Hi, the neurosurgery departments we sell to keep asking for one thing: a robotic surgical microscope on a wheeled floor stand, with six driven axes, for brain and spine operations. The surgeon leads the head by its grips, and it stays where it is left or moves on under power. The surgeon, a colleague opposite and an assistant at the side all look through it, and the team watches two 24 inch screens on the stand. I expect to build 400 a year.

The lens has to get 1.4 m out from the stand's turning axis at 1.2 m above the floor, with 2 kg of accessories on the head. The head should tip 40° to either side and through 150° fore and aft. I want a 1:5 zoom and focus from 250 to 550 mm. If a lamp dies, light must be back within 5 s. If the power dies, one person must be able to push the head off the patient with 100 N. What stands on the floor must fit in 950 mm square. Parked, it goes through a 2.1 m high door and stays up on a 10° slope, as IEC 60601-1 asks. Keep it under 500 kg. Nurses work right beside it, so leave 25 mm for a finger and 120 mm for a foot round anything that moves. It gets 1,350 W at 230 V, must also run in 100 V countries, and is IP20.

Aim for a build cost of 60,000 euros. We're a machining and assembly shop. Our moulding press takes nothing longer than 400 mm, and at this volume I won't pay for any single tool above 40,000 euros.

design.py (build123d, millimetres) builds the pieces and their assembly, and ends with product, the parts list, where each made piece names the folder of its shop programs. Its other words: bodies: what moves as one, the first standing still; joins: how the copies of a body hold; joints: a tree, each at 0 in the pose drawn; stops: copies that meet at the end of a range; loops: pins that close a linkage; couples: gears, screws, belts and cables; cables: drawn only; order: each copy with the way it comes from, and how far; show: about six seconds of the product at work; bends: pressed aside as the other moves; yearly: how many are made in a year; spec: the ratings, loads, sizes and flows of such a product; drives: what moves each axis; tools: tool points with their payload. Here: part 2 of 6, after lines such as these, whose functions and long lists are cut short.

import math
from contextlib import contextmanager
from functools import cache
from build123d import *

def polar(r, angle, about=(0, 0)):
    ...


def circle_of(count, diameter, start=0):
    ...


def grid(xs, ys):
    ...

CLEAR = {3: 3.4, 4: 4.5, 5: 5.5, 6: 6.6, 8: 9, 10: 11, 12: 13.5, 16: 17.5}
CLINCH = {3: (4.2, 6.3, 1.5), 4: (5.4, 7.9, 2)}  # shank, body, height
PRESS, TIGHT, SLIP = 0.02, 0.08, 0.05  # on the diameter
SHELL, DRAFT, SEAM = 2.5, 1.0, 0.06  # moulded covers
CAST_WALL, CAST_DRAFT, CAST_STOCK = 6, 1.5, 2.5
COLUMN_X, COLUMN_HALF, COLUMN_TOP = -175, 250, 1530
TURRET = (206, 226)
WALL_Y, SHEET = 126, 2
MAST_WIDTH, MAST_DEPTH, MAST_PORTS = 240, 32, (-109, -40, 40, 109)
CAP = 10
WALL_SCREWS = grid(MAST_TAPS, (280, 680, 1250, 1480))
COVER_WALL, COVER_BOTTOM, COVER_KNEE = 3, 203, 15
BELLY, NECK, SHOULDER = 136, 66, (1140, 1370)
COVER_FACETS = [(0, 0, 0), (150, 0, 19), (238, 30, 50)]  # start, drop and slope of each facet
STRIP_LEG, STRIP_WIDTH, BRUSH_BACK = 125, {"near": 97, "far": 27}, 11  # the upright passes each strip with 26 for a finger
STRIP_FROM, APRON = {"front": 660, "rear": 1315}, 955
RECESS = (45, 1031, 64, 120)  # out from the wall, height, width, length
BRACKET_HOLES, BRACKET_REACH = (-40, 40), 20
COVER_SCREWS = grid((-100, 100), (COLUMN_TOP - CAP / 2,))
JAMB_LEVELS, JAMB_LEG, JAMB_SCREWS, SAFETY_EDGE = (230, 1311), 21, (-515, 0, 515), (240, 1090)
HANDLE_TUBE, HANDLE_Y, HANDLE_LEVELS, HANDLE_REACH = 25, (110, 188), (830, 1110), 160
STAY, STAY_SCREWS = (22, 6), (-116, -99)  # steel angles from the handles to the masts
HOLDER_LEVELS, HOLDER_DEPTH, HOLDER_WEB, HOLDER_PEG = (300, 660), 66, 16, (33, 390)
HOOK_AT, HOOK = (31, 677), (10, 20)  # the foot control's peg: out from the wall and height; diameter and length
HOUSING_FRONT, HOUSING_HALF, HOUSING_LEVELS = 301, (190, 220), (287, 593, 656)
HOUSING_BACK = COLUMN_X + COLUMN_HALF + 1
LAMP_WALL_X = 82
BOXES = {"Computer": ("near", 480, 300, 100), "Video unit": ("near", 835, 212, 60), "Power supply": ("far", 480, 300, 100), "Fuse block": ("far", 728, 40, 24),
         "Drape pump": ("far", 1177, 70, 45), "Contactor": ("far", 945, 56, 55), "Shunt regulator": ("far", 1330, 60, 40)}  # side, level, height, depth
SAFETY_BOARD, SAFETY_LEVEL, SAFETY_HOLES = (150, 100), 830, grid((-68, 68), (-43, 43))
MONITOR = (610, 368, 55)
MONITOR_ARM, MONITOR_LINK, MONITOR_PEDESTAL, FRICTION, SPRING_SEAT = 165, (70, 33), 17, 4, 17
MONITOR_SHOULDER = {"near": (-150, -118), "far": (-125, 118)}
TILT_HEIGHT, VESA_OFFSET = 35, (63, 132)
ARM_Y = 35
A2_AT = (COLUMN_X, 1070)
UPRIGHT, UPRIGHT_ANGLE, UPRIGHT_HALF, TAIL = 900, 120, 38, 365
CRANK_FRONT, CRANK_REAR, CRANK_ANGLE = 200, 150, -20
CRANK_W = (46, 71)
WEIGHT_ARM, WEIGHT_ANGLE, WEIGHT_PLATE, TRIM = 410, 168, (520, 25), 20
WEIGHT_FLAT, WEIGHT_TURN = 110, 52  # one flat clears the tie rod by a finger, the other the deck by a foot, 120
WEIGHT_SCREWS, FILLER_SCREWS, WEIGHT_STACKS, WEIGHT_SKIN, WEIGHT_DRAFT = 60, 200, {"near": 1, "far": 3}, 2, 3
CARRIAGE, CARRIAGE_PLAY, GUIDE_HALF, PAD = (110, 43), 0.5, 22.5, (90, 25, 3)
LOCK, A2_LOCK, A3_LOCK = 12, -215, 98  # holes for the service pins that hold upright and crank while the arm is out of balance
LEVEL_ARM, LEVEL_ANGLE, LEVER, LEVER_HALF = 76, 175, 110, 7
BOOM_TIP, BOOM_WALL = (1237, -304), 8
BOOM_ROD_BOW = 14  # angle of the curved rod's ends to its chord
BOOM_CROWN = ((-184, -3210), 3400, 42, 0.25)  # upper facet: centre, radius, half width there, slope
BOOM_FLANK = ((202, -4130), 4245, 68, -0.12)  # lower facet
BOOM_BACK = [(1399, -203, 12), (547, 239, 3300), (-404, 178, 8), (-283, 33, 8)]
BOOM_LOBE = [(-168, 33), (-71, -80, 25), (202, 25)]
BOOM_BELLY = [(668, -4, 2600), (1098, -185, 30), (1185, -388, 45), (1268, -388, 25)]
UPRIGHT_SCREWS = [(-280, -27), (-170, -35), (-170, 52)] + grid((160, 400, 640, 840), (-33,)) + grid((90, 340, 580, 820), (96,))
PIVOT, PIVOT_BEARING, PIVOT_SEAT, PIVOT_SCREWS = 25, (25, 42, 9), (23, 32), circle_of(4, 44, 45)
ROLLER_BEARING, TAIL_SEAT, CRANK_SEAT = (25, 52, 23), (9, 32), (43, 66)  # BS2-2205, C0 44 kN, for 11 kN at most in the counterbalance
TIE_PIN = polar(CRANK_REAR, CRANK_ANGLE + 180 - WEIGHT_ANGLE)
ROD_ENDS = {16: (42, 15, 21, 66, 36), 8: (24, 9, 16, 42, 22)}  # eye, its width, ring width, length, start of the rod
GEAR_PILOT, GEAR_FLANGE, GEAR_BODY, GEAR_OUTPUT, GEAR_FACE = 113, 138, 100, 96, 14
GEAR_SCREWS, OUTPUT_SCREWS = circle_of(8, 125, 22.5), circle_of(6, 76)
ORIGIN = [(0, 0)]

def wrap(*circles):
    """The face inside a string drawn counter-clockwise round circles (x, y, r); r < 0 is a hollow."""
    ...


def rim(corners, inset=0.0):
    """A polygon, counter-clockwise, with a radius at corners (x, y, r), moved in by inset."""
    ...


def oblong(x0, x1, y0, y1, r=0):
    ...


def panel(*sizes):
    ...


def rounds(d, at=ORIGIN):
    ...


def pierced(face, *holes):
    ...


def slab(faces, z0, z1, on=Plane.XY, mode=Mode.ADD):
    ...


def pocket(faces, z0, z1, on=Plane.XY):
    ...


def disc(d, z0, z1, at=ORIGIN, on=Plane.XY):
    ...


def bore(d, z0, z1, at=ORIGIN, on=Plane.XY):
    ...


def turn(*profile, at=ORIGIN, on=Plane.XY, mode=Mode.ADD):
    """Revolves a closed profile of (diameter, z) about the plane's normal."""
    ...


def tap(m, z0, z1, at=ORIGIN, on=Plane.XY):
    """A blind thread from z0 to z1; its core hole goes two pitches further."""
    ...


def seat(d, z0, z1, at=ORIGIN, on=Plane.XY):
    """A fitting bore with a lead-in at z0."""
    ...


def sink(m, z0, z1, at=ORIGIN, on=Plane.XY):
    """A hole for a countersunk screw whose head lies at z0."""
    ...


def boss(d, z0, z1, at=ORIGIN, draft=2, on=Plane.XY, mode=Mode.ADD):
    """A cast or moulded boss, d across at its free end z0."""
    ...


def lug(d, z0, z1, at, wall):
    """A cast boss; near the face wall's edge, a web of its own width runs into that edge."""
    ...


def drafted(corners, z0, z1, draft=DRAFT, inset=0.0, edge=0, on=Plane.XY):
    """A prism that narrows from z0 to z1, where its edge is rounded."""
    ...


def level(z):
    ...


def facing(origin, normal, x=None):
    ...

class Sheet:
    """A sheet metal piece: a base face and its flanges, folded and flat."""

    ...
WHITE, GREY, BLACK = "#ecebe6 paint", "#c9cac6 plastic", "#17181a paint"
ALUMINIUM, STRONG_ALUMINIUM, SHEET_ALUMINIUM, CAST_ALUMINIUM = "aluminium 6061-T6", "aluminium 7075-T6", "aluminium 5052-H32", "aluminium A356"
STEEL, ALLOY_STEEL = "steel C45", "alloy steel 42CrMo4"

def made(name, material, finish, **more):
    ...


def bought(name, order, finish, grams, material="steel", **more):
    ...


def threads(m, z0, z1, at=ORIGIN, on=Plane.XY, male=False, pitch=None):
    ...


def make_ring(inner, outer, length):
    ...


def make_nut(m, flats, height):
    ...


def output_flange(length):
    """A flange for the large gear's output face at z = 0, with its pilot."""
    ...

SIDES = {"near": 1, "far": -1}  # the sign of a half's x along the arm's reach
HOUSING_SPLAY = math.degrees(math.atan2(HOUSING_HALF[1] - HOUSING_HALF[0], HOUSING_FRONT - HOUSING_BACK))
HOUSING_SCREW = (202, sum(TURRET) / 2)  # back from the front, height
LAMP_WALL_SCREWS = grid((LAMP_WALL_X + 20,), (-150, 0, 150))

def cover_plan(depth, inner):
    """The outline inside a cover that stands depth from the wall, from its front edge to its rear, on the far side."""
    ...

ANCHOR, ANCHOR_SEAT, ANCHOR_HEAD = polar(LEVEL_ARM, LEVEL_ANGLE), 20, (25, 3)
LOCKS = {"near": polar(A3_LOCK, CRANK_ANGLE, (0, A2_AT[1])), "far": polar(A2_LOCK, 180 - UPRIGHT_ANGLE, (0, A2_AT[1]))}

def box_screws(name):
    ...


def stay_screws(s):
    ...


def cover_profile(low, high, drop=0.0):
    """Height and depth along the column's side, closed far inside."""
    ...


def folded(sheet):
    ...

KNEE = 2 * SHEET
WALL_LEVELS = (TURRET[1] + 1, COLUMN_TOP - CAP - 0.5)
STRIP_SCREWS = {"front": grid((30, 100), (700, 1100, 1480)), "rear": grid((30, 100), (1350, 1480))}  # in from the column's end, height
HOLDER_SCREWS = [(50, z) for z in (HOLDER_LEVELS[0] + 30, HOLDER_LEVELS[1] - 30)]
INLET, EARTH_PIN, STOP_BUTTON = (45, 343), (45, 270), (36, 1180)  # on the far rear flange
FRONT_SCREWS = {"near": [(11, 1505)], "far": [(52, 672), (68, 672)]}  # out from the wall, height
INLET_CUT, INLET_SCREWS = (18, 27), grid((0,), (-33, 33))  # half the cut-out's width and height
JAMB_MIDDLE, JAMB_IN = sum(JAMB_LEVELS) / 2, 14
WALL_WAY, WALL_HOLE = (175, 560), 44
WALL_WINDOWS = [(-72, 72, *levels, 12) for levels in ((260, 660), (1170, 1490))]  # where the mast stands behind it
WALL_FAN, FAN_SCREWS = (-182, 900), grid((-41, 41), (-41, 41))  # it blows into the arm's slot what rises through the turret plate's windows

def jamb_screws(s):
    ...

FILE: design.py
@cache
def wall_sheet(side):
    s, half, (low, high) = SIDES[side], COLUMN_HALF - KNEE, WALL_LEVELS
    holes = rounds(GEAR_FLANGE + 4, [(0, A2_AT[1])]) + rounds(CLEAR[5], WALL_SCREWS + stay_screws(s)) + rounds(WALL_HOLE, [(s * WALL_WAY[0], WALL_WAY[1])])
    holes += rounds(LOCK + 2, [LOCKS[side]]) + rounds(CLEAR[4], jamb_screws(s))
    holes += rounds(CLEAR[4], [(s * e * (COLUMN_HALF - x), z) for end, e in (("front", 1), ("rear", -1)) for x, z in STRIP_SCREWS[end]])
    holes += rounds(CLEAR[4], [p for name in BOXES if BOXES[name][0] == side for p in box_screws(name)])
    holes += rounds(CLEAR[3], [(x, SAFETY_LEVEL + y) for x, y in SAFETY_HOLES if side == "far"])
    holes += [panel(*window) for window in WALL_WINDOWS]
    grille = [panel(-reach, reach, y - 3, y + 3, 2.9) for y in range(-36, 37, 9) for reach in [round(math.sqrt(44 ** 2 - y ** 2))]]
    holes += [hole.moved(Pos(s * WALL_FAN[0], WALL_FAN[1])) for hole in grille + rounds(CLINCH[4][0], FAN_SCREWS)]
    sheet = Sheet(pierced(panel(-half, half, low, high), *holes))
    out, z, wide, long = RECESS
    for e in (1, -1):
        cuts = [panel(z - long / 2, z + long / 2, out - wide / 2, out + wide / 2, 10)]
        if e * s < 0:
            cuts += rounds(CLEAR[8], [(z, HANDLE_Y[1] - WALL_Y) for z in HANDLE_LEVELS])
            if side == "near":
                cuts += rounds(CLEAR[5], [p[::-1] for p in HOLDER_SCREWS])
            else:
                cuts += [panel(INLET[1] - INLET_CUT[1], INLET[1] + INLET_CUT[1], INLET[0] - INLET_CUT[0], INLET[0] + INLET_CUT[0], 1)] + rounds(CLINCH[3][0], [(INLET[1] + y, INLET[0]) for _, y in INLET_SCREWS])
                cuts += rounds(6.2, [EARTH_PIN[::-1]]) + rounds(22.4, [STOP_BUTTON[::-1]])
        else:
            cuts += rounds(CLINCH[3][0], [p[::-1] for p in FRONT_SCREWS[side]])
        edge = [(low, KNEE), (high, KNEE), *cover_profile(low, high, COVER_FACETS[2][1] + 20)[2:]]
        face = pierced(rim(edge), *cuts).moved(Pos(0, -KNEE))
        face = face.mirror(Plane.YZ).moved(Pos(high, 0)) if e > 0 else face.moved(Pos(-low, 0))
        sheet.flange(*[(e * half, y) for y in (high, low)[::e]], 90, face)
    return sheet


@made("Near wall", SHEET_ALUMINIUM, WHITE)
def make_near_wall():
    return folded(wall_sheet("near"))


@made("Far wall", SHEET_ALUMINIUM, WHITE)
def make_far_wall():
    return folded(wall_sheet("far"))


@cache
def strip_sheet(side, end):
    """Its leg lies flat; x runs in from the column's end, y up."""
    low, high, hand = STRIP_FROM[end], WALL_LEVELS[1], SIDES[side] * (1 if end == "front" else -1)
    leg = pierced(panel(*sorted((hand * KNEE, hand * STRIP_LEG)), low, high), *rounds(CLINCH[4][0], [(hand * x, z) for x, z in STRIP_SCREWS[end]]))
    wide, across = STRIP_WIDTH[side] - KNEE, 2 * WALL_Y - STRIP_WIDTH["far"] - KNEE - 0.5
    apron = [(APRON - low, wide, 10), (APRON - low, across), (0, across)] if (side, end) == ("near", "front") else [(0, wide)]
    return Sheet(leg).flange(*[(hand * KNEE, y) for y in (low, high)[::hand]], 90, rim([(0, 0), (high - low, 0), (high - low, wide), *apron]))


@made("Wide front strip", SHEET_ALUMINIUM, BLACK)
def make_wide_front_strip():
    return folded(strip_sheet("near", "front"))


@made("Narrow front strip", SHEET_ALUMINIUM, BLACK)
def make_narrow_front_strip():
    return folded(strip_sheet("far", "front"))


@made("Wide rear strip", SHEET_ALUMINIUM, BLACK)
def make_wide_rear_strip():
    return folded(strip_sheet("near", "rear"))


@made("Narrow rear strip", SHEET_ALUMINIUM, BLACK)
def make_narrow_rear_strip():
    return folded(strip_sheet("far", "rear"))


@bought("Slot brush", "self-adhesive strip brush with a soft back and black PA6 bristles 64 long", "#0b0b0c plastic", 55, "PA6", flexible=True)
def make_slot_brush():
    """Two close the front slot, and part round the upright and its rod. y runs into the slot from the strip's edge."""
    reach = WALL_Y + ARM_Y - STRIP_WIDTH["near"] - 0.1
    with BuildPart() as part:
        slab(rim([(0, -BRUSH_BACK), (0, reach), (-1, reach), (-1, 0), (-2.5, 0), (-2.5, -BRUSH_BACK)]), 0, WALL_LEVELS[1] - APRON + BRUSH_BACK)
    return part.part


@cache
def jamb_sheet():
    """Closes the column's back beside the counterweight's slot, flush with the mast. Its leg lies flat; x runs in from the column's end."""
    half, handle = (JAMB_LEVELS[1] - JAMB_LEVELS[0]) / 2, HANDLE_LEVELS[1] - JAMB_MIDDLE
    leg = pierced(panel(KNEE, JAMB_LEG, -half, half), *rounds(CLINCH[4][0], grid((JAMB_IN,), JAMB_SCREWS)))
    face = pierced(panel(0, 2 * half, 0, MAST_DEPTH - KNEE), *rounds(CLEAR[8], grid((half - handle, half + handle), (WALL_Y - HANDLE_Y[0] - KNEE,))))
    return Sheet(leg).flange((KNEE, -half), (KNEE, half), 90, face)


@made("Rear jamb", SHEET_ALUMINIUM, BLACK)
def make_rear_jamb():
    return folded(jamb_sheet())


@bought("Safety edge", "self-adhesive pressure-sensitive safety edge 18 x 14, two break circuits 60 V 1 A", "black rubber", 170, "rubber")
def make_safety_edge():
    with BuildPart() as part:
        slab(rim([(-9, 0), (9, 0), (7, 14, 5), (-7, 14, 5)]), *SAFETY_EDGE)
    return part.part


@cache
def stay_sheet():
    """Its leg lies flat on the wall; x runs in from the flange."""
    wide, thick = STAY
    inner, half = COLUMN_HALF - SHEET, wide / 2
    leg = pierced(panel(2 * thick, inner + STAY_SCREWS[1] + 7, -half, half), *rounds(CLEAR[5], [(inner + x, 0) for x in STAY_SCREWS]))
    bolt = HANDLE_Y[1] - WALL_Y - SHEET - 2 * thick
    return Sheet(leg, thick, thick).flange((2 * thick, -half), (2 * thick, half), 90, pierced(panel(0, wide, 0, bolt + 12), *rounds(CLEAR[8], [(half, bolt)])))


@made("Handle stay", "structural steel S355", "zinc steel")
def make_handle_stay():
    return folded(stay_sheet())


RECESS_OUTLINE = oblong(-RECESS[2] / 2, RECESS[2] / 2, -RECESS[3] / 2, RECESS[3] / 2, 10)


@cache
def recess_room():
    return drafted(RECESS_OUTLINE, 0, 26, 6, edge=5)


@made("Grip recess", "ABS", WHITE)
def make_grip_recess():
    with BuildPart() as part:
        add(drafted(RECESS_OUTLINE, 0, 26 + SHELL, 6, -SHELL, 5 + SHELL))
        slab(rim(RECESS_OUTLINE, -7), 0, SHELL)
        add(recess_room(), mode=Mode.SUBTRACT)
    return part.part


@cache
def cover_bracket_sheet():
    holes = rounds(5.2, grid(BRACKET_HOLES, (BRACKET_REACH,)))
    return Sheet(pierced(panel(-60, 60, KNEE, 32), *holes)).flange((60, KNEE), (-60, KNEE), 90, panel(0, 120, 0, 36))


@made("Cover bracket", SHEET_ALUMINIUM, "aluminium")
def make_cover_bracket():
    return folded(cover_bracket_sheet())


PEDESTAL_SCREWS = circle_of(2, 48)
CAP_SCREWS = grid([COLUMN_X + x for x in MAST_PORTS[::3]], (WALL_Y - MAST_DEPTH / 2,))
CAP_EDGE = facing((COLUMN_X, WALL_Y + NECK - COVER_WALL, CAP / 2), (0, 1, 0), (1, 0, 0))
CAP_COVER_SCREWS = [(x, 0) for x, _ in COVER_SCREWS]
CAP_WAY, CAP_HOLE = (170, 145), 16


def cap_way(side):
    return (COLUMN_X + SIDES[side] * CAP_WAY[0], CAP_WAY[1])


def cap_face(side):
    """Drawn as the far one lies."""
    inner = WALL_Y - STRIP_WIDTH[side]
    holes = rounds(CLEAR[8], CAP_SCREWS) + rounds(CAP_HOLE, [cap_way(side)])
    plan = cover_plan(NECK, COVER_WALL + 1)
    land = [(COLUMN_X + x, CAP_EDGE.origin.Y) for x in (120, -120)]
    return pierced(rim([(COLUMN_X - COLUMN_HALF, inner), (COLUMN_X + COLUMN_HALF, inner), *plan[:3], *land, *plan[3:]]), *holes)


def on_pedestal(side, at):
    x, y = MONITOR_SHOULDER[side]
    return [(COLUMN_X - SIDES[side] * (x - COLUMN_X) + a, abs(y) + b) for a, b in at]


def cap(side):
    with BuildPart() as part:
        slab(cap_face(side), 0, CAP)
        sink(6, 0, CAP, on_pedestal(side, PEDESTAL_SCREWS))
        bore(14, 0, CAP, on_pedestal(side, ORIGIN))
        tap(4, 0, -9, CAP_COVER_SCREWS, CAP_EDGE)
    return part.part


@made("Near cap", ALUMINIUM, WHITE)
def make_near_cap():
    return cap("near")


@made("Far cap", ALUMINIUM, WHITE)
def make_far_cap():
    return cap("far")


def bent_tube(corners, d, wall, radius):
    with BuildPart() as part:
        with BuildLine() as path:
            FilletPolyline(*corners, radius=radius)
        start = facing(corners[0], Vector(corners[1]) - Vector(corners[0]))
        sweep(start * (pierced(rounds(d)[0], *rounds(d - 2 * wall)) if wall else rounds(d)[0]), path.line)
    return part.part


HANDLE_RAIL, RAIL_BEND = 90, 50
HANDLE_HALF = (HANDLE_Y[1] - HANDLE_Y[0]) / 2
HANDLE_PATH = [(0, -HANDLE_HALF, 0), (HANDLE_REACH, -HANDLE_HALF, 0), (HANDLE_REACH, HANDLE_HALF, 0), (0, HANDLE_HALF, 0)]
RAIL_PATH = [(0, 0, 0), (HANDLE_RAIL, 0, 0), (HANDLE_RAIL, HANDLE_LEVELS[1] - HANDLE_LEVELS[0] - HANDLE_TUBE / 2, 0)]


@made("Push bar", "mild steel S235", BLACK)
def make_push_bar():
    """A loop on each half of the column; the counterweight passes between the two."""
    bow = HANDLE_REACH - HANDLE_HALF
    with BuildPart() as part:
        with BuildLine() as path:
            Line(HANDLE_PATH[0], (bow, -HANDLE_HALF, 0))
            ThreePointArc((bow, -HANDLE_HALF, 0), (HANDLE_REACH, 0, 0), (bow, HANDLE_HALF, 0))
            Line((bow, HANDLE_HALF, 0), HANDLE_PATH[-1])
        sweep(facing(HANDLE_PATH[0], (1, 0, 0)) * pierced(*rounds(HANDLE_TUBE), *rounds(HANDLE_TUBE - 4)), path.line)
    return part.part


@made("Push rail", "mild steel S235", BLACK)
def make_push_rail():
    return bent_tube(RAIL_PATH, HANDLE_TUBE, 2, RAIL_BEND)


@bought("Tube insert", "weld-in threaded insert M8 for 25 x 2 tube", "steel", 40, threads=threads(8, 0, 18))
def make_tube_insert():
    return make_ring(8, HANDLE_TUBE - 4 - SLIP, 18)


@cache
def holder_sheet():
    """The web lies flat, with x toward the rear; the flanges stand outward."""
    low, high = HOLDER_LEVELS
    sheet = Sheet(pierced(panel(KNEE, HOLDER_DEPTH - KNEE, low, high), *rounds(CLEAR[5], [HOLDER_PEG])))
    sheet.flange((KNEE, low), (KNEE, high), 90, pierced(panel(0, high - low, 0, 50), *rounds(CLEAR[5], [(z - low, out - HOLDER_WEB - KNEE) for out, z in HOLDER_SCREWS])))
    x, y = HOOK_AT[1] - low, HOOK_AT[0] - HOLDER_WEB - KNEE
    tongue = [(high - low, y - 9), (x + 12, y - 9, 6), (x + 12, y + 13, 6), (high - low, y + 13)]
    return sheet.flange((HOLDER_DEPTH - KNEE, high), (HOLDER_DEPTH - KNEE, low), 90, pierced(rim([(0, 0), (high - low, 0), *tongue, (high - low, 50), (0, 50)]), *rounds(CLEAR[5], [(x, y)])))


@made("Cable holder", SHEET_ALUMINIUM, WHITE)
def make_cable_holder():
    return folded(holder_sheet())


PEDALS, BAIL, BAIL_TOP, BAIL_WIRE = "wireless foot control panel, 14 functions", grid((-52, 2), (15,)), 205, 5


@bought("Foot control", PEDALS, WHITE, 2175, "ABS")
def make_foot_control():
    with BuildPart() as part:
        add(drafted(oblong(-76, 26, -195, 115, 12), 0, 28, 3, edge=4))
        add(drafted(oblong(-70, 16, 105, 160, 10), 0, 23, 3, edge=4))
        disc(34, 28, 38, grid((-52, 2), (-165, 88)))
        slab([panel(x, x + 36, -135, 55, 8) for x in (-66, -20)], 28, 32)
        bore(BAIL_WIRE, -150, -160, BAIL, Plane.XZ)
    return part.part


@bought("Foot control bail", PEDALS, "chrome", 25)
def make_foot_control_bail():
    with BuildPart() as part:
        with BuildLine() as path:
            FilletPolyline(*[(x, y, BAIL[0][1]) for (x, _), y in zip(sorted(2 * BAIL), (150, BAIL_TOP, BAIL_TOP, 150))], radius=10)
        sweep(Plane(path.line @ 0, z_dir=path.line % 0) * rounds(BAIL_WIRE)[0], path.line)
    return part.part


HOUSING_PITCH = math.degrees(math.atan2(HOUSING_LEVELS[2] - HOUSING_LEVELS[1], HOUSING_FRONT - HOUSING_BACK))
HOUSING_RAKE = 17.5


@cache
def housing_sheet():
    """The front lies flat, x across and y up; sides, roof and floor fold back from it."""
    (low, high, back), half = HOUSING_LEVELS, HOUSING_HALF[0]
    setback = lambda lean: KNEE * math.tan(math.radians(90 - lean) / 2)
    x, y0, y1 = half - setback(HOUSING_SPLAY), low + setback(HOUSING_RAKE), high - setback(HOUSING_PITCH)
    depth = math.hypot(HOUSING_FRONT - HOUSING_BACK, HOUSING_HALF[1] - half) - setback(HOUSING_SPLAY)
    relief = 3
    front = [(-x + relief, y0), (x - relief, y0), (x - relief, y0 + relief), (x, y0 + relief), (x, y1 - relief), (x - relief, y1 - relief), (x - relief, y1)]
    sheet = Sheet(rim(front + [(-a, b) for a, b in front[:1:-1]]))
    vents = [panel(z - 2, z + 2, d - 20, d + 20, 1.9) for d in (60, 115, 170) for top in (592, 486, 388) for z in [top - (170 - d) * 0.13 * (top > 500) - 10.5 * k for k in range(8)]]
    vents += [panel(z - 1.5, z + 1.5, depth - 19, depth - 6, 1.4) for top, count in ((624, 15), (506, 13), (406, 14), (290, 5), (244, 4)) for z in [top - 7.5 * k for k in range(count)]]
    outline = [(y0 + relief, 0), (y1 - relief, 0), (y1 - relief, 2), (high + 1, 5), (back - 0.5, depth), (COVER_BOTTOM, depth), (COVER_BOTTOM, depth - 48), (251, 111), (low - 1, 5), (y0 + relief, 2)]
    side = pierced(rim(outline), *vents, *rounds(CLEAR[4], [(HOUSING_SCREW[1], HOUSING_SCREW[0] - setback(HOUSING_SPLAY))]))
    for lean, length, y, e in ((HOUSING_RAKE, 112, y0, -1), (HOUSING_PITCH, (HOUSING_FRONT - HOUSING_BACK) / math.cos(math.radians(HOUSING_PITCH)) - 4, y1, 1)):
        flare, span = length * math.cos(math.radians(lean)) * math.tan(math.radians(HOUSING_SPLAY)), 2 * (x - relief)
        flap = rim([(0, 0), (span, 0), (span, 2), (span + 4, 6), (span + 3.6 + flare, length), (-3.6 - flare, length), (-4, 6), (0, 2)])
        flap = pierced(flap, *rounds(CLEAR[4], [(span / 2 - 50, length - 22)])) if e > 0 else flap
        sheet.flange((-e * (x - relief), y), (e * (x - relief), y), 90 - lean, flap)
    sheet.flange((-x, y0 + relief), (-x, y1 - relief), 90 - HOUSING_SPLAY, side.moved(Pos(-y0 - relief, 0)))
    return sheet.flange((x, y1 - relief), (x, y0 + relief), 90 - HOUSING_SPLAY, side.mirror(Plane.YZ).moved(Pos(y1 - relief, 0)))


@made("Lamp housing", SHEET_ALUMINIUM, WHITE)
def make_lamp_housing():
    return folded(housing_sheet())


LAMPS, LAMP_SCREWS, LAMP_FOOT = [(-62, 505), (62, 505)], grid((-40, 40), (-63, 63)), 4
LAMP_WAYS, LAMP_HOLE = [(0, 435), (0, 590)], 26
BALLAST_LEVEL, BALLAST_DEPTH, BALLAST_SCREWS = 365, 150, grid((-130, 130), (-40, 40))
LAMP_PORT, CHANGER_LEVEL, CHANGER_STROKE = 166, 400, LAMPS[1][0] - LAMPS[0][0]
CHANGER_SCREWS, SHUTTLE, SHUTTLE_SCREWS, DIMMER_SCREWS = grid((-91, 91), (0,)), (40, LAMP_PORT + 1 - BALLAST_DEPTH), grid((-12, 12), (-13, 13)), grid((-27, 27), (0,))
SHUTTLE_PLATE, DIMMER_RISE = 4, LAMPS[0][1] - CHANGER_LEVEL
CHANGER_TAPS = [(x, CHANGER_LEVEL - BALLAST_LEVEL + y) for x, y in CHANGER_SCREWS]
ROOF_SCREW = facing((HOUSING_BACK, 0, HOUSING_LEVELS[2]), (math.sin(math.radians(HOUSING_PITCH)), 0, math.cos(math.radians(HOUSING_PITCH))), (0, 1, 0)).location * Pos(50, -23, 0)


@cache
def lamp_wall_sheet():
    """The wall lies flat, x across and y up; its foot and head fold forward."""
    lamp_screws = [(x + a, z + b) for x, z in LAMPS for a, b in LAMP_SCREWS]
    setback = KNEE * math.tan(math.radians(90 + HOUSING_PITCH) / 2)
    low, high = TURRET[1] + KNEE, HOUSING_LEVELS[2] - (LAMP_WALL_X - HOUSING_BACK) * math.tan(math.radians(HOUSING_PITCH)) - (SHEET + 0.05) / math.cos(math.radians(HOUSING_PITCH)) - setback
    holes = rounds(CLINCH[4][0], lamp_screws) + rounds(CLEAR[4], [(x, BALLAST_LEVEL + z) for x, z in BALLAST_SCREWS]) + rounds(LAMP_HOLE, LAMP_WAYS)
    sheet = Sheet(pierced(panel(-180, 180, low, high), *holes))
    sheet.flange((180, low), (-180, low), 90, pierced(panel(0, 360, 0, 28), *rounds(CLEAR[6], [(180 - y, x - LAMP_WALL_X - KNEE) for x, y in LAMP_WALL_SCREWS])))
    reach = 23 - (LAMP_WALL_X - HOUSING_BACK) / math.cos(math.radians(HOUSING_PITCH)) - (SHEET + 0.05) * math.tan(math.radians(HOUSING_PITCH)) - setback
    return sheet.flange((-180, high), (180, high), 90 + HOUSING_PITCH, pierced(panel(0, 360, 0, 28), *rounds(CLINCH[4][0], [(230, reach)])))


@made("Lamp wall", SHEET_ALUMINIUM, "aluminium")
def make_lamp_wall():
    return folded(lamp_wall_sheet())


FAN_FACES = [facing((s * 55, 0, 62), (s, 0, 0), (0, 1, 0)) for s in (-1, 1)]


@bought("Xenon lamp", "xenon lamp module 300 W with reflector, cross-flow heat sink, thermal cut-out and focusing window", "aluminium", 1300, "aluminium",
        threads=[t for face in FAN_FACES for t in threads(4, 0, -9, FAN_SCREWS, face)])
def make_xenon_lamp():
    """Seven air ways of 5100 mm2 in all pass right through it. Both fans blow the same way, from the near vents through both modules to the far ones."""
    with BuildPart() as part:
        slab(panel(-55, 55, -55, 55, 4), 0, 125)
        slab(panel(-48, 48, -70, 70, 4), 0, LAMP_FOOT)
        pocket([panel(-56, 56, y - 4, y + 4) for y in range(-30, 31, 10)], 16, 108)
        turn((0, 125), (72, 125), (66, 145), (48, 160), (26, LAMP_PORT), (0, LAMP_PORT))
        bore(CLEAR[4], 0, LAMP_FOOT, LAMP_SCREWS)
        for face in FAN_FACES:
            bore(4, 0, -9, FAN_SCREWS, face)
    return part.part


@bought("Fan", "fan 92 x 25, 24 V 3 W", "black plastic", 100, "PBT")
def make_fan():
    with BuildPart() as part:
        slab(panel(-46, 46, -46, 46, 5), 0, 25)
        bore(88, 0, 25)
        disc(36, 0, 25)
        slab([Rot(0, 0, 360 / 7 * k) * panel(15, 45, -6, 6) for k in range(7)], 8, 14)
        bore(CLEAR[4], 0, 25, FAN_SCREWS)
    return part.part


@bought("Lamp supply", "xenon lamp supply 100-240 V, 300 W, with igniter, change-over relay, lamp failure signal and CAN port", "steel", 2600,
        threads=threads(4, 0, 10, BALLAST_SCREWS) + threads(4, BALLAST_DEPTH, BALLAST_DEPTH - 10, CHANGER_TAPS))
def make_lamp_supply():
    with BuildPart() as part:
        slab(panel(-145, 145, -55, 55, 4), 0, BALLAST_DEPTH)
        bore(4, 0, 10, BALLAST_SCREWS)
        bore(4, BALLAST_DEPTH, BALLAST_DEPTH - 10, CHANGER_TAPS)
    return part.part


CHANGER = f"guided linear actuator with stepper motor 24 V 6 W, {CHANGER_STROKE} mm stroke, with self-locking lead screw, end switches and built-in CAN driver"


def changer_rail(play):
    """The T that the shuttle runs on, seen along it."""
    half = [(4 + play, 4), (4 + play, 8 - play), (8 + play, 8 - play), (8 + play, 12 + play)]
    return rim(half + [(-y, z) for y, z in half[::-1]])


@bought("Lamp changer", CHANGER, "aluminium", 420, "aluminium")
def make_lamp_changer():
    """At each end of its stroke, the light guide stands in the focus of one lamp."""
    end = (CHANGER_STROKE + SHUTTLE[0]) / 2
    with BuildPart() as part:
        slab(panel(-100, 100, -18, 18), 0, 13)
        pocket(panel(-end, end, -18, 18), 4, 13)
        slab(changer_rail(0), -end, end, Plane.YZ)
        slab(panel(-140, -100, -14, 14), 0, 28)
        bore(CLEAR[4], 0, 13, CHANGER_SCREWS)
    return part.part


@bought("Changer shuttle", CHANGER, "steel", 90, threads=threads(4, SHUTTLE[1], SHUTTLE[1] - 9, SHUTTLE_SCREWS))
def make_changer_shuttle():
    long, high = SHUTTLE
    with BuildPart() as part:
        slab(panel(-long / 2, long / 2, -18, 18), 4.5, high)
        pocket(changer_rail(SLIP), -long, long, Plane.YZ)
        bore(4, high, high - 9, SHUTTLE_SCREWS)
    return part.part


@made("Shuttle plate", ALUMINIUM, "aluminium")
def make_shuttle_plate():
    half = [(20, -19, 4), (34, DIMMER_RISE - 25, 4), (34, DIMMER_RISE + 25, 4)]
    with BuildPart() as part:
        slab(rim(half + [(-x, y, r) for x, y, r in half[::-1]]), 0, SHUTTLE_PLATE)
        bore(CLEAR[4], 0, SHUTTLE_PLATE, SHUTTLE_SCREWS)
        bore(24, 0, SHUTTLE_PLATE, [(0, DIMMER_RISE)])
        bore(4, 0, SHUTTLE_PLATE, [(x, DIMMER_RISE + y) for x, y in DIMMER_SCREWS])
    return part.part


DIMMER_SOCKET = (0, 38, 15)


@bought("Dimmer", "motorised light attenuator 24 V 3 W, 5 to 100 %, with spring-closed shutter, cold mirror, light guide socket and CAN port", "black anodised", 180, "aluminium")
def make_dimmer():
    x, top, z = DIMMER_SOCKET
    with BuildPart() as part:
        slab(panel(-22, 22, -24, 24, 4), 0, 2 * z)
        slab(panel(-33, 33, -7, 7, 4), 0, 4)
        disc(14, 0, -top, [(x, z)], Plane.XZ)
        bore(CLEAR[4], 0, 4, DIMMER_SCREWS)
        bore(22, 0, 3)
    return part.part


def electronics_box(name):
    _, z, height, depth = BOXES[name]
    with BuildPart() as part:
        slab(panel(*{"Video unit": (-90, 128), "Fuse block": (-102, 102), "Shunt regulator": (-102, 102)}.get(name, (-128, 128)), z - height / 2, z + height / 2, 4), 0, depth)
        slab([panel(x - 10, x + 10, y - 8 - 6 * (y > z), y + 8 + 6 * (y < z), 4) for x, y in box_screws(name)], 0, 3)
        pocket([panel(x, x + 5, z - height / 3, z + height / 3) for x in range(-70, 100, 15)], depth - 2, depth)
        bore(CLEAR[4], 0, 3, box_screws(name))
    return part.part


@bought("Computer", "medical computer and real-time motion controller, 24 V 150 W", "steel", 6500)
def make_computer():
    return electronics_box("Computer")


@bought("Video unit", "4K stereo camera control unit, 24 V 60 W", "steel", 2500)
def make_video_unit():
    return electronics_box("Video unit")


@bought("Power supply", "medical power supply 1060 W, 100-240 V in, 48 V 12 A and 24 V 20 A, fused, IEC 60601-1", "aluminium", 7000)
def make_power_supply():
    return electronics_box("Power supply")


@bought("Fuse block", "fused distribution block 24 V 25 A, nine ways: one 10 A, three 4 A, one 2 A and four 1 A fuses", "dark grey", 220, "PA6")
def make_fuse_block():
    return electronics_box("Fuse block")


@bought("Drape pump", "drape suction pump 24 V 20 W", "dark grey", 900)
def make_drape_pump():
    return electronics_box("Drape pump")


@bought("Shunt regulator", "shunt regulator for servo drives on 48 V, cuts in at 52 V, with its resistor, 25 W and 300 W peak", "aluminium", 400, "aluminium")
def make_shunt_regulator():
    return electronics_box("Shunt regulator")


@bought("Contactor", "DC contactor 60 V 30 A with arc blow-out, 48 V coil, one make and one mirror contact, IEC 60947-4-1", "dark grey", 260, "PA6")
def make_contactor():
    _, z, height, depth = BOXES["Contactor"]
    with BuildPart() as part:
        slab(panel(-18, 18, z - height / 2, z + height / 2, 3), 0, depth)
        slab(panel(-10, 10, z - height / 2 - 15, z + height / 2 + 15, 4), 0, 3)
        bore(CLEAR[4], 0, 3, [(0, y) for _, y in box_screws("Contactor")[:2]])
    return part.part


@made("Safety board", "FR4", "green")
def make_safety_board():
    with BuildPart() as part:
        slab(panel(-SAFETY_BOARD[0] / 2, SAFETY_BOARD[0] / 2, -SAFETY_BOARD[1] / 2, SAFETY_BOARD[1] / 2), 0, 1.6)
        bore(3.2, 0, 1.6, SAFETY_HOLES)
    return part.part


@bought("Board support", "self-adhesive board support, 10 high on a foot of 18 x 18", "white plastic", 1, "PA6")
def make_board_support():
    with BuildPart() as part:
        slab(panel(-9, 9, -9, 9, 2), 0, 2)
        disc(8, 2, 10)
    return part.part


C20_MOUTH, C20_DEPTH, C20_AT = oblong(-14.5, 14.5, -10.5, 10.5, 4), 19, Pos(0, -13)  # IEC 60320 C20, under the breaker's rocker


@bought("Mains inlet", "IEC 60320 C20 locking inlet 250 V 16 A with a two-pole circuit breaker 16 A as its switch", "black plastic", 80, "PA6")
def make_mains_inlet():
    x, y = INLET_CUT
    with BuildPart() as part:
        slab(panel(-21, 21, -38, 38, 4), 0, 3)
        slab(rim(oblong(-x, x, -y, y, 1), 0.3), -40, 0)
        slab(panel(-13, 13, 8, 23, 1), 3, 7)
        bore(CLEAR[3], 0, 3, INLET_SCREWS)
        pocket(C20_AT * rim(C20_MOUTH), 3 - C20_DEPTH, 3)
    return part.part


@bought("Mains plug", "IEC 60320 C19 locking connector 250 V 16 A, moulded on its cord of 3 x 1.5 mm2 with a strain relief", "white rubber", 50, "rubber")
def make_mains_plug():
    with BuildPart() as part:
        slab(rim(C20_MOUTH, -PRESS), 3 - C20_DEPTH, 4)
        add(drafted(oblong(-18, 18, -14, 14, 5), 4, 28, 6))
        turn((8, 28), (14, 28), (11, 42), (8, 42))
    return part.part


@bought("Earth pin", "equipotential bonding pin 6 mm, DIN 42801", "brass", 12, "brass", threads=threads(6, 0, -14, male=True))
def make_earth_pin():
    with BuildPart() as part:
        turn((0, -14), (6, -14), (6, 0), (14, 0), (14, 4), (6, 4), (6, 19), (4, 20), (0, 20))
    return part.part

@bought("Stop button", "emergency stop button 22 mm, two break contacts 60 V 1 A", "#c0281e plastic", 60, "PA6", threads=threads(22, 0, -14, male=True, pitch=1.5))
def make_stop_button():
    with BuildPart() as part:
        turn((0, -45), (20, -45), (20, -14), (22, -14), (22, 0), (30, 0), (30, 6), (20, 6), (20, 16), (40, 16), (38, 25), (0, 28))
    return part.part


@bought("Stop button nut", "ring nut M22x1.5 of the stop button", "black plastic", 3, "PA6", threads=threads(22, 0, 6, pitch=1.5))
def make_stop_button_nut():
    return make_nut(22, 27, 6)


# Monitors

@made("Arm pedestal", ALUMINIUM, WHITE)
def make_arm_pedestal():
    with BuildPart() as part:
        turn((12, 0), (MONITOR_LINK[0], 0), (MONITOR_LINK[0], MONITOR_PEDESTAL - 1), (MONITOR_LINK[0] - 2, MONITOR_PEDESTAL), (12, MONITOR_PEDESTAL))
        tap(6, 0, 12, PEDESTAL_SCREWS)
    return part.part


@made("Monitor link", ALUMINIUM, "#c4c5c3 paint")
def make_monitor_link():
    wide, high = MONITOR_LINK
    with BuildPart() as part:
        slab(wrap((0, 0, wide / 2), (MONITOR_ARM, 0, wide / 2)), 0, high)
        chamfer(level(0) + level(high), 3)
        pocket(panel(42, MONITOR_ARM - 42, -24, 24, 10), 0, high - 6)
        seat(16, 0, high)
        bore(33, SPRING_SEAT, high)
        tap(12, high, high - 21, [(MONITOR_ARM, 0)])
    return part.part


@made("Friction washer", "acetal (POM)", "black plastic")
def make_friction_washer():
    return make_ring(16.2, MONITOR_LINK[0] - 10, FRICTION)


SPRING_STACK = 4
PIVOT_SHOULDER = FRICTION + SPRING_SEAT + SPRING_STACK


@bought("Shoulder screw", "ISO 7379 shoulder screw 16 x 25, M12", "steel", 90, threads=threads(12, 0, -18, male=True))
def make_shoulder_screw():
    with BuildPart() as part:
        turn((0, -18), (12, -18), (12, 0), (16 - SLIP, 0), (16 - SLIP, PIVOT_SHOULDER), (24, PIVOT_SHOULDER), (24, PIVOT_SHOULDER + 11), (0, PIVOT_SHOULDER + 11))
        pocket(rim(circle_of(6, 9.2)), PIVOT_SHOULDER + 5, PIVOT_SHOULDER + 11)
    return part.part


@bought("Disc springs", "two disc springs DIN 2093 A 31.5 (31.5 x 16.3 x 1.75) in series, free height 4.9, pressed to 4 with 3400 N", "blackened steel", 16, "spring steel")
def make_disc_springs():
    return make_ring(16.3, 31.5, SPRING_STACK)


TILT_HEAD = "monitor tilt head with friction hinge, VESA 100, 12 kg"
TILT_AXIS = Plane.YZ.shift_origin((0, 0, TILT_HEIGHT))
VESA = grid((-50, 50), (-50, 50))
VESA_FACE = facing((0, -VESA_OFFSET[0], TILT_HEIGHT - VESA_OFFSET[1]), (0, -1, 0), (1, 0, 0))


@bought("Tilt head base", TILT_HEAD, WHITE, 450, "aluminium")
def make_tilt_head_base():
    with BuildPart() as part:
        turn((0, 0), (64, 0), (64, 20), (56, 39), (0, 39))
        disc(62, -48, 48, on=TILT_AXIS)
        disc(20, 48, 70, on=TILT_AXIS)
        disc(20, -48, -70, on=TILT_AXIS)
        bore(16, 0, 30)
        bore(33, SPRING_SEAT, 70)
    return part.part


@bought("Tilt head plate", TILT_HEAD, WHITE, 550, "aluminium")
def make_tilt_head_plate():
    reach, drop = VESA_OFFSET
    with BuildPart() as part:
        for s in (-1, 1):
            slab(wrap((0, 0, 31), (8 - reach, -10, 8), (8 - reach, -26, 8)), s * 48.1, s * 80, TILT_AXIS)
            bore(20.1, s * 48.1, s * 70.1, on=TILT_AXIS)
        slab(rim([(-60, -60, 8), (60, -60, 8), (60, 60), (80, drop - 45), (80, drop - 10), (-80, drop - 10), (-80, drop - 45), (-60, 60)]), -6, 0, VESA_FACE)
        bore(CLEAR[4], -6, 0, VESA, VESA_FACE)
    return part.part


SCREEN = "24 inch medical touch monitor, 24 V 60 W"


@bought("Monitor case", SCREEN, WHITE, 4800, "ABS", threads=threads(4, 0, 10, VESA))
def make_monitor_case():
    x, y, deep = MONITOR[0] / 2, MONITOR[1] / 2, MONITOR[2]
    with BuildPart() as part:
        add(drafted(oblong(-x, x, -y, y, 20), deep, 22, 4, edge=9))
        add(drafted(oblong(40 - x, x - 40, 42 - y, y - 42, 30), 23, 10, 50))
        add(drafted(oblong(72 - x, x - 72, 66 - y, y - 66, 24), 11, 0, 25, edge=3))
        pocket(panel(5 - x, x - 5, 5 - y, y - 5, 15), deep - 3, deep)
        pocket([panel(a, a + 42, y - 18 - 5.5 * k, y - 15 - 5.5 * k) for a in range(-230, 200, 52) for k in range(5)], 18, 25)
        pocket([panel(a, a + 34, 14 - y + 6 * k, 17 - y + 6 * k) for a in range(-232, 210, 43) for k in range(4)], 18, 25)
        bore(8, 20, 25, grid((22 - x, x - 22), (-105, 105)) + grid((-245, -80, 80, 245), (11 - y, y - 11)))
        bore(4, 0, 10, VESA)
    return part.part


@bought("Monitor glass", SCREEN, "#07090b plastic", 1600, "glass")
def make_monitor_glass():
    x, y = MONITOR[0] / 2, MONITOR[1] / 2
    with BuildPart() as part:
        slab(panel(6.2 - x, x - 6.2, 6.2 - y, y - 6.2, 14), MONITOR[2] - 3, MONITOR[2] + 0.5)
    return part.part


# Upright, crank and counterbalance

A2_SPACER = WALL_Y - GEAR_FACE - ARM_Y - UPRIGHT_HALF
A3_SPACER = WALL_Y - GEAR_FACE + ARM_Y - CRANK_W[1]
UPRIGHT_OUTLINE = [(-TAIL - 36, -36, 34), (-120, -45, 200), (0, -60, 110), (120, -45, 200), (UPRIGHT + 46, -45, 44), (UPRIGHT + 46, 50, 30), (UPRIGHT - 5, 106, 20), (-55, 106, 70), (-150, 68, 150), (-TAIL - 36, 36, 34)]
UPRIGHT_OPEN = [(UPRIGHT - 40, -80), (UPRIGHT + 90, -80), (UPRIGHT + 90, 120), (UPRIGHT - 40, 120)]
UPRIGHT_WING = [(330, -38), (530, -90.9, 20), (700, -38)]  # a cheek beside the drive rod, low enough to leave room for a finger
UPRIGHT_FEED, UPRIGHT_OUTLET = (170, 30), (715, 35)
CONDUIT_HOLE, PIVOT_PAD = 22, 46
HUB_FLAT = 44  # on the near half's hub, where the level rod passes at the end of A2's range
FEEDER, UPRIGHT_SPRUE, BOOM_SPRUE = 26, (280, 10), (500, 8)  # bosses that take the sprues


def handed(shape, side):
    return shape if side == "near" else shape.mirror(Plane.XY)


@cache
def upright_casting(side):
    skin, stock = UPRIGHT_HALF - CAST_WALL, -CAST_STOCK
    room = drafted(UPRIGHT_OUTLINE, stock - 1, skin, CAST_DRAFT, CAST_WALL, 3).fuse(drafted(UPRIGHT_OPEN, stock - 1, skin, CAST_DRAFT))
    with BuildPart() as lugs:
        boss(GEAR_OUTPUT, stock - 1, skin + 1)
        if side == "near":
            add(drafted(oblong(-GEAR_OUTPUT / 2, GEAR_OUTPUT / 2, HUB_FLAT, GEAR_OUTPUT), stock - 1, skin + 1, 2), mode=Mode.SUBTRACT)
        add(drafted(oblong(-36, 36, -70, -20), skin + 1, stock - 1, 2))
        add(drafted(oblong(-TAIL - 60, 35 - TAIL, -60, 60), skin + 1, TAIL_SEAT[0] + stock, 2))
        boss(46, LEVER_HALF + 1 + stock, skin + 1, [(UPRIGHT, 0)])
        boss(FEEDER, stock - 1, skin + 1, [UPRIGHT_SPRUE])
        for at in UPRIGHT_SCREWS:
            lug(17, stock - 1, skin + 1, at, rim(UPRIGHT_OUTLINE))
    with BuildPart() as part:
        add(drafted(UPRIGHT_OUTLINE, skin, UPRIGHT_HALF, CAST_DRAFT, edge=5))
        add(drafted(UPRIGHT_OUTLINE, skin, stock, DRAFT))
        add(drafted(UPRIGHT_WING, skin, UPRIGHT_HALF, CAST_DRAFT))
        add(room.cut(lugs.part), mode=Mode.SUBTRACT)
        boss(GEAR_OUTPUT + 2, UPRIGHT_HALF + CAST_STOCK, UPRIGHT_HALF - 1)
        boss(PIVOT_PAD, UPRIGHT_HALF + CAST_STOCK, UPRIGHT_HALF - 1, [(UPRIGHT, 0)])
        for z in (stock, UPRIGHT_HALF + CAST_STOCK):
            boss(33, skin, z, mode=Mode.SUBTRACT)
        if side == "far":
            boss(36, skin, UPRIGHT_HALF, [UPRIGHT_FEED], mode=Mode.SUBTRACT)
            arc = [polar(LEVEL_ARM, a) for a in (49, 92, 135)]
            slot = Face(Wire(Edge.make_three_point_arc(*arc)).offset_2d(12))
            pocket(slot, skin, UPRIGHT_HALF)
    return handed(part.part, side)


def upright_half(side):
    s = SIDES[side]
    with BuildPart() as part:
        add(upright_casting(side))
        pocket(panel(-500, 1000, -200, 200), 0, -5 * s)
        bore(GEAR_OUTPUT + 6, s * UPRIGHT_HALF, s * (UPRIGHT_HALF + 5))
        bore(PIVOT_PAD + 4, s * UPRIGHT_HALF, s * (UPRIGHT_HALF + 5), [(UPRIGHT, 0)])
        bore(50, 0, s * (LEVER_HALF + 1), [(UPRIGHT, 0)])
        bore(ROLLER_BEARING[1] + 8, s * (TAIL_SEAT[0] - 4), s * TAIL_SEAT[0], [(-TAIL, 0)])
        seat(40, 0, s * UPRIGHT_HALF)
        seat(PIVOT + SLIP, s * (LEVER_HALF + 1), s * UPRIGHT_HALF, [(UPRIGHT, 0)])
        seat(ROLLER_BEARING[1], s * TAIL_SEAT[0], s * TAIL_SEAT[1], [(-TAIL, 0)])
        bore(46, s * TAIL_SEAT[1], s * UPRIGHT_HALF, [(-TAIL, 0)])
        bore(CLEAR[8], 0, s * UPRIGHT_HALF, OUTPUT_SCREWS)
        if side == "near":
            bore(14, UPRIGHT_HALF - 8, UPRIGHT_HALF, OUTPUT_SCREWS)
            bore(CLEAR[6], 0, UPRIGHT_HALF, UPRIGHT_SCREWS)
            bore(11, 29, UPRIGHT_HALF, UPRIGHT_SCREWS)
            bore(CONDUIT_HOLE, 0, UPRIGHT_HALF, [UPRIGHT_OUTLET])
        else:
            bore(LOCK, 0, -UPRIGHT_HALF, [(A2_LOCK, 0)])
            tap(6, 0, -14, UPRIGHT_SCREWS)
    return part.part


@made("Near upright half", CAST_ALUMINIUM, WHITE)
def make_near_upright_half():
    return upright_half("near")


@made("Far upright half", CAST_ALUMINIUM, WHITE)
def make_far_upright_half():
    return upright_half("far")


@bought("Conduit end", "end bush for 28 mm conduit and a 22 mm hole", "#8b8d8c plastic", 4, "PA6")
def make_conduit_end():
    with BuildPart() as part:
        turn((20, -4), (CONDUIT_HOLE - SLIP, -4), (CONDUIT_HOLE - SLIP, 0), (29, 0), (29, 2.5), (22, 2.5), (20, 1.5))
    return part.part


CRANK_PILOT = 46


@made("Main shaft", STEEL, "blackened steel")
def make_main_shaft():
    shoulder = -A2_SPACER - UPRIGHT_HALF - CRANK_SEAT[0]
    end = shoulder - ROLLER_BEARING[2]
    with BuildPart() as part:
        output_flange(A2_SPACER)
        turn((0, end), (PIVOT - 1, end), (PIVOT, end + 0.5), (PIVOT, shoulder), (31, shoulder), (40 - SLIP, shoulder + 4.5), (40 - SLIP, -A2_SPACER), (0, -A2_SPACER))
    return part.part


@made("Crank spacer", ALUMINIUM, "black anodised")
def make_crank_spacer():
    with BuildPart() as part:
        output_flange(A3_SPACER)
        turn((0, -A3_SPACER - 4), (CRANK_PILOT - 1, -A3_SPACER - 4), (CRANK_PILOT - SLIP, -A3_SPACER - 3.5), (CRANK_PILOT - SLIP, -A3_SPACER), (0, -A3_SPACER))
        bore(24, -A3_SPACER - 4, 3)
    return part.part


@made("Crank", STRONG_ALUMINIUM, "black anodised")
def make_crank():
    z0, z1 = CRANK_W
    with BuildPart() as part:
        slab(wrap((-CRANK_REAR, 0, 22), (0, 0, 54), (CRANK_FRONT, 0, 22), (0, 0, 54)), z0, z1)
        seat(ROLLER_BEARING[1], z0, CRANK_SEAT[1])
        bore(CRANK_PILOT, z0, z1)
        bore(CLEAR[8], z0, z1, OUTPUT_SCREWS)
        bore(14, z0, z0 + 5, OUTPUT_SCREWS)
        bore(16, z0, z1, [(CRANK_FRONT, 0), (-CRANK_REAR, 0)])
        bore(LOCK, z0, z1, [(A3_LOCK, 0)])
    return part.part


def push_rod(m, centres, d):
    """A bar along x, tapped for a rod end at each end."""
    _, _, _, reach, start = ROD_ENDS[m]
    with BuildPart() as part:
        disc(d, start, centres - start, on=Plane.YZ)
        tap(m, start, reach + 2, on=Plane.YZ)
        tap(m, centres - start, centres - reach - 2, on=Plane.YZ)
    return part.part


@made("Drive rod", ALUMINIUM, WHITE)
def make_drive_rod():
    return push_rod(16, UPRIGHT, 32)


@made("Tie rod", ALUMINIUM, "black anodised")
def make_tie_rod():
    return push_rod(16, TAIL, 28)


@made("Level rod", ALUMINIUM, "aluminium")
def make_level_rod():
    return push_rod(8, UPRIGHT, 18)


@made("Anchor post", ALLOY_STEEL, "blackened steel")
def make_anchor_post():
    """Stands in both walls of the far mast, its head under the wall, and reaches through the upright's slot to the level rod."""
    (head, high), foot, shank = ANCHOR_HEAD, ARM_Y - WALL_Y, ANCHOR_SEAT - SLIP
    with BuildPart() as part:
        turn((0, foot + 0.2), (head, foot + 0.2), (head, foot + high), (shank, foot + high), (shank, -UPRIGHT_HALF - 8), (18, -UPRIGHT_HALF - 4), (18, LEVER_HALF - 3), (12, LEVER_HALF), (0, LEVER_HALF))
        tap(8, LEVER_HALF, LEVER_HALF - 16)
    return part.part


BOOM_CHORD = math.hypot(*BOOM_TIP)
BOOM_ROD_ENDS = [polar(ROD_ENDS[8][4], BOOM_ROD_BOW), polar(ROD_ENDS[8][4], 180 - BOOM_ROD_BOW, (BOOM_CHORD, 0))]
BOOM_ROD_FACES = [facing((*end, 0), (*polar(1, angle), 0)) for end, angle in zip(BOOM_ROD_ENDS, (180 + BOOM_ROD_BOW, -BOOM_ROD_BOW))]


BOOM_ROD_HOLLOWS = [(310, 18, 28), (418, 32, 24), (466, 36, 20), (564, 44, 28), (831, 53, 20), (290, 208, 122), (642, 224, 122), (980, 202, 122)]


def boom_rod_face():
    """A crescent, 65 deep, that fills the room which the boom leaves it over A3's range; the hollows pass the boom's lugs."""
    (start, end), bow = BOOM_ROD_ENDS, BOOM_ROD_BOW
    belly = [(130, 24, 100), (440, 48, 800), (870, 66, 2500), (1195, 23, 60), (1224, 5, 20)]
    back = [(1180, 62, 100), (880, 107, 1500), (560, 119, 1500), (370, 107, 300), (80, 60, 100)]
    crescent = rim([polar(7, bow - 90, start), *belly, polar(7, -bow - 90, end), polar(7, 90 - bow, end), *back, polar(7, 90 + bow, start)])
    return crescent.cut(*[rounds(2 * r, [(x, y)])[0] for x, y, r in BOOM_ROD_HOLLOWS]).faces()[0]


@made("Boom rod", ALUMINIUM, "aluminium")
def make_boom_rod():
    with BuildPart() as part:
        slab(boom_rod_face(), -LEVER_HALF, LEVER_HALF)
        for face in BOOM_ROD_FACES:
            tap(8, 0, -22, on=face)
    return part.part


@made("Pivot shaft", ALLOY_STEEL, "steel")
def make_pivot_shaft():
    end, flange = -PIVOT_SEAT[1], CRANK_W[1]
    with BuildPart() as part:
        turn((0, end), (PIVOT - 1, end), (PIVOT, end + 0.5), (PIVOT, flange), (58, flange), (58, flange + 7), (56, flange + 8), (0, flange + 8))
        bore(CLEAR[6], flange, flange + 8, PIVOT_SCREWS)
        tap(6, end, end + 14)
        bore(6, -PIVOT, PIVOT, on=Plane.YZ)
    return part.part


TRIM_END = WEIGHT_ARM - CARRIAGE[0] / 2
TRIM_WINDOW, TRIM_CASE = (TRIM_END - TRIM, TRIM_END + CARRIAGE[0] + TRIM), (TRIM_END - 155, TRIM_END - 29)
TRIM_FOOT, TRIM_SCREWS = oblong(TRIM_CASE[0] + 2, TRIM_CASE[0] + 30, -26, 26, 6), grid((TRIM_CASE[0] + 16,), (-19, 19))
LINK_END, RAM_NECK, RAM_HEAD, RAM_PLAY = 24, 4, 8, 0.2
TRIM_GROOVE = (oblong(120, TRIM_CASE[0] + 4, -4, 4, 3.9), 7)  # and its depth: the actuator's lead passes under the stack in it


def weight_link_blank(stock=0):
    """stock: what is left on the guide's two edges for the mill."""
    half, start = GUIDE_HALF - stock, TRIM_CASE[0] - 1
    window = rim([(start, -11, 4), (TRIM_WINDOW[0], -11), (TRIM_WINDOW[0], -half, 6), (TRIM_WINDOW[1], -half, 6), (TRIM_WINDOW[1], half, 6), (TRIM_WINDOW[0], half, 6), (TRIM_WINDOW[0], 11), (start, 11, 4)])
    return pierced(wrap((0, 0, 31), (*TIE_PIN, LINK_END), (TRIM_WINDOW[1], TIE_PIN[1], LINK_END), (TRIM_WINDOW[1], -TIE_PIN[1], LINK_END), (TIE_PIN[0], -TIE_PIN[1], LINK_END)), window)


@made("Weight link", "structural steel S355", BLACK)
def make_weight_link():
    z0, z1 = CRANK_W
    with BuildPart() as part:
        slab(weight_link_blank(), z0, z1)
        pocket(rim(TRIM_FOOT, -0.5), z1 - 4, z1)
        pocket(rim(TRIM_GROOVE[0]), z1 - TRIM_GROOVE[1], z1)
        seat(PIVOT + SLIP, z1, z0)
        tap(6, z1, z1 - 12, PIVOT_SCREWS)
        tap(4, z1 - 4, z1 - 14, TRIM_SCREWS)
        bore(16, z0, z1, [TIE_PIN])
    return part.part


PAD_FACE, STACK_FACE = GUIDE_HALF - SLIP / 2, WEIGHT_PLATE[1] / 2 + CARRIAGE_PLAY


@made("Weight carriage", STEEL, "blackened steel")
def make_weight_carriage():
    """It runs on two pads, and the ram's head floats in its T-slot, so that the ram takes no side load."""
    (long, wide), start = CARRIAGE, -CARRIAGE[0] / 2
    with BuildPart() as part:
        slab(panel(start, -start, -wide / 2, wide / 2, 7), -STACK_FACE, STACK_FACE)
        for s in (-1, 1):
            pocket(panel(-PAD[0] / 2, PAD[0] / 2, *sorted((s * (PAD_FACE - PAD[2]), s * wide))), -STACK_FACE, STACK_FACE)
        pocket([panel(start, start + RAM_NECK + 1, -4.5, 4.5), panel(start + RAM_NECK - RAM_PLAY, start + RAM_NECK + RAM_HEAD, -10, 10, 3.2)], -STACK_FACE, STACK_FACE)
        bore(7, -STACK_FACE, STACK_FACE, grid((3.45 - PAD[0] / 2, PAD[0] / 2 - 3.45), (PAD[2] - PAD_FACE, PAD_FACE - PAD[2])))  # relief for the pads' corners
        bore(10, -STACK_FACE, STACK_FACE, circle_of(2, WEIGHT_SCREWS))
    return part.part


@made("Slide pad", "acetal (POM)", "white plastic")
def make_slide_pad():
    long, wide, thick = PAD
    with BuildPart() as part:
        slab(panel(0.1 - long / 2, long / 2 - 0.1, -wide / 2, wide / 2), 0, thick)
    return part.part


def weight_face(more=0.0):
    """A disc with two flats."""
    r, flat, corner = WEIGHT_PLATE[0] / 2 + more, WEIGHT_FLAT + more, 30 + more
    with BuildSketch() as sketch:
        Circle(r)
        add(panel(-flat, flat, -2 * r, 2 * r), mode=Mode.INTERSECT)
        fillet(vertices(), corner)
    return sketch.face()


STACK_SCREWS = {"near": circle_of(2, WEIGHT_SCREWS, -WEIGHT_TURN), "far": circle_of(2, WEIGHT_SCREWS, WEIGHT_TURN) + circle_of(2, FILLER_SCREWS, WEIGHT_TURN - 90)}


@made("Weight plate", "mild steel S235", BLACK)
def make_weight_plate():
    thick = WEIGHT_PLATE[1]
    with BuildPart() as part:
        slab(weight_face(), 0, thick)
        sink(10, thick, 0, sum(STACK_SCREWS.values(), []))
    return part.part


@made("Weight filler", "mild steel S235", BLACK)
def make_weight_filler():
    """Fills the stack round the link, a little inside the covers' rims."""
    half = LINK_END - TIE_PIN[1] + 2
    with BuildPart() as part:
        slab(Rot(0, 0, WEIGHT_TURN) * weight_face(WEIGHT_SKIN + 2), 0, WEIGHT_PLATE[1])
        pocket(panel(-WEIGHT_ARM, TRIM_WINDOW[1] + LINK_END + TRIM + 2 - WEIGHT_ARM, -half, half, LINK_END), 0, WEIGHT_PLATE[1])
        bore(10, 0, WEIGHT_PLATE[1], circle_of(2, FILLER_SCREWS, 90))
    return part.part


def weight_form(side, wall, start=0.5):
    """Over a stack that stands on z = 0."""
    high = WEIGHT_STACKS[side] * WEIGHT_PLATE[1] + wall
    lean = lambda z: 2 + wall + (high - z) * math.tan(math.radians(WEIGHT_DRAFT))
    body = Solid.make_loft([weight_face(lean(z)).outer_wire().moved(Pos(0, 0, z)) for z in (start, high)], ruled=True)
    return body.fillet(2 + wall, body.edges().group_by(Axis.Z)[-1])


def weight_cover(side):
    with BuildPart() as part:
        add(weight_form(side, WEIGHT_SKIN))
        add(weight_form(side, 0), mode=Mode.SUBTRACT)
    return part.part


@made("Near weight cover", "ABS", WHITE)
def make_near_weight_cover():
    return weight_cover("near")


@made("Far weight cover", "ABS", WHITE)
def make_far_weight_cover():
    return weight_cover("far")


TRIMMER = "self-locking linear actuator 48 V 15 W, 1200 N, 45 mm stroke, with built-in CAN servo driver, absolute position sensor and limit switches"


@bought("Trim actuator", TRIMMER, "dark grey", 330)
def make_trim_actuator():
    half = WEIGHT_PLATE[1] / 2
    with BuildPart() as part:
        slab(panel(*TRIM_CASE, -10.8, 10.8, 4), 1 - half, half - 1)
        slab(rim(TRIM_FOOT), half - 4, half)
        sink(4, half, half - 4, TRIM_SCREWS)
        bore(12.1, TRIM_CASE[1] - 75, TRIM_CASE[1], on=Plane.YZ)
    return part.part


@bought("Trim ram", TRIMMER, "steel", 70)
def make_trim_ram():
    with BuildPart() as part:
        disc(12, TRIM_CASE[1] - 50, TRIM_END + RAM_NECK + RAM_HEAD, on=Plane.YZ)
        pocket(pierced(*rounds(13), *rounds(8)), TRIM_END, TRIM_END + RAM_NECK, Plane.YZ)
    return part.part


# Boom and levelling

@made("Boom pin", STEEL, "steel")
def make_boom_pin():
    """The upright's halves clamp its collar and the bell crank's inner rings; the boom's bearings slide on, the near one up to a spacer ring, the far one against springs."""
    end = UPRIGHT_HALF + 2 + PIVOT_BEARING[2]
    half = [(0, end), (PIVOT - 2, end), (PIVOT, end - 2)]
    with BuildPart() as part:
        turn(*[(d, -z) for d, z in half], *half[::-1])
        disc(29, -LEVER_HALF - 1, -LEVER_HALF)
    return part.part


@bought("Bearing springs", "three nested ball-bearing disc springs 41.5 x 25.5 x 0.5, free height 2.4, pressed to 2 with 240 N", "blackened steel", 10, "spring steel")
def make_bearing_springs():
    """They preload the boom's two bearings, and take up 0.3 either way in the machined stack"""
    with BuildPart() as part:
        turn((25.5, 0.5), (40, 0), (41.5, 0), (41.5, 1.5), (27, 2), (25.5, 2))
    return part.part


LEVER_PIN = (0, LEVER)


@made("Bell crank", ALUMINIUM, "aluminium")
def make_bell_crank():
    with BuildPart() as part:
        slab(wrap((0, 0, 25), (*LEVER_PIN, 11), (-36, 43, -20), (*ANCHOR, 11)), -LEVER_HALF, LEVER_HALF)
        seat(37, LEVER_HALF, -LEVER_HALF)
        bore(8, -LEVER_HALF, LEVER_HALF, [LEVER_PIN, ANCHOR])
    return part.part


@made("Tip lever", ALUMINIUM, "aluminium")
def make_tip_lever():
    with BuildPart() as part:
        slab(wrap((0, 0, 21), (*LEVER_PIN, 11)), -LEVER_HALF, LEVER_HALF)
        seat(PIVOT + SLIP, LEVER_HALF, -LEVER_HALF)
        bore(8, -LEVER_HALF, LEVER_HALF, [LEVER_PIN])
        bore(6, -PIVOT, PIVOT, on=Plane.YZ)
    return part.part


def facet(cone, wall):
    """All that lies under one of the boom's two conical facets."""
    centre, radius, half, slope = cone
    reach = lambda w: radius - (w - half + wall * math.hypot(1, slope)) / slope
    far = radius - math.copysign(900, slope)
    section = Face(Wire.make_polygon([(reach(-10), 0, -10), (reach(80), 0, 80), (far, 0, 80), (far, 0, -10)]))
    return Pos(*centre) * Rot(0, 0, 45) * Solid.revolve(section, 70, Axis.Z)


def flank_at(u, v, cone=BOOM_FLANK):
    centre, radius, half, slope = cone
    return half - slope * (math.dist((u, v), centre) - radius)


def boom_body(wall):
    lobe = [(-168, 33), (-168, -120), (262, -120), (262, 22)] if wall else BOOM_LOBE
    body = drafted(BOOM_BACK + lobe + BOOM_BELLY, -CAST_STOCK - bool(wall), 75, CAST_DRAFT, wall)
    tail = facing((*BOOM_BACK[2][:2], 13), (-0.3, -0.08, 0.95)).offset(-wall)
    return (body & facet(BOOM_CROWN, wall) & facet(BOOM_FLANK, wall)).split(tail, Keep.BOTTOM)
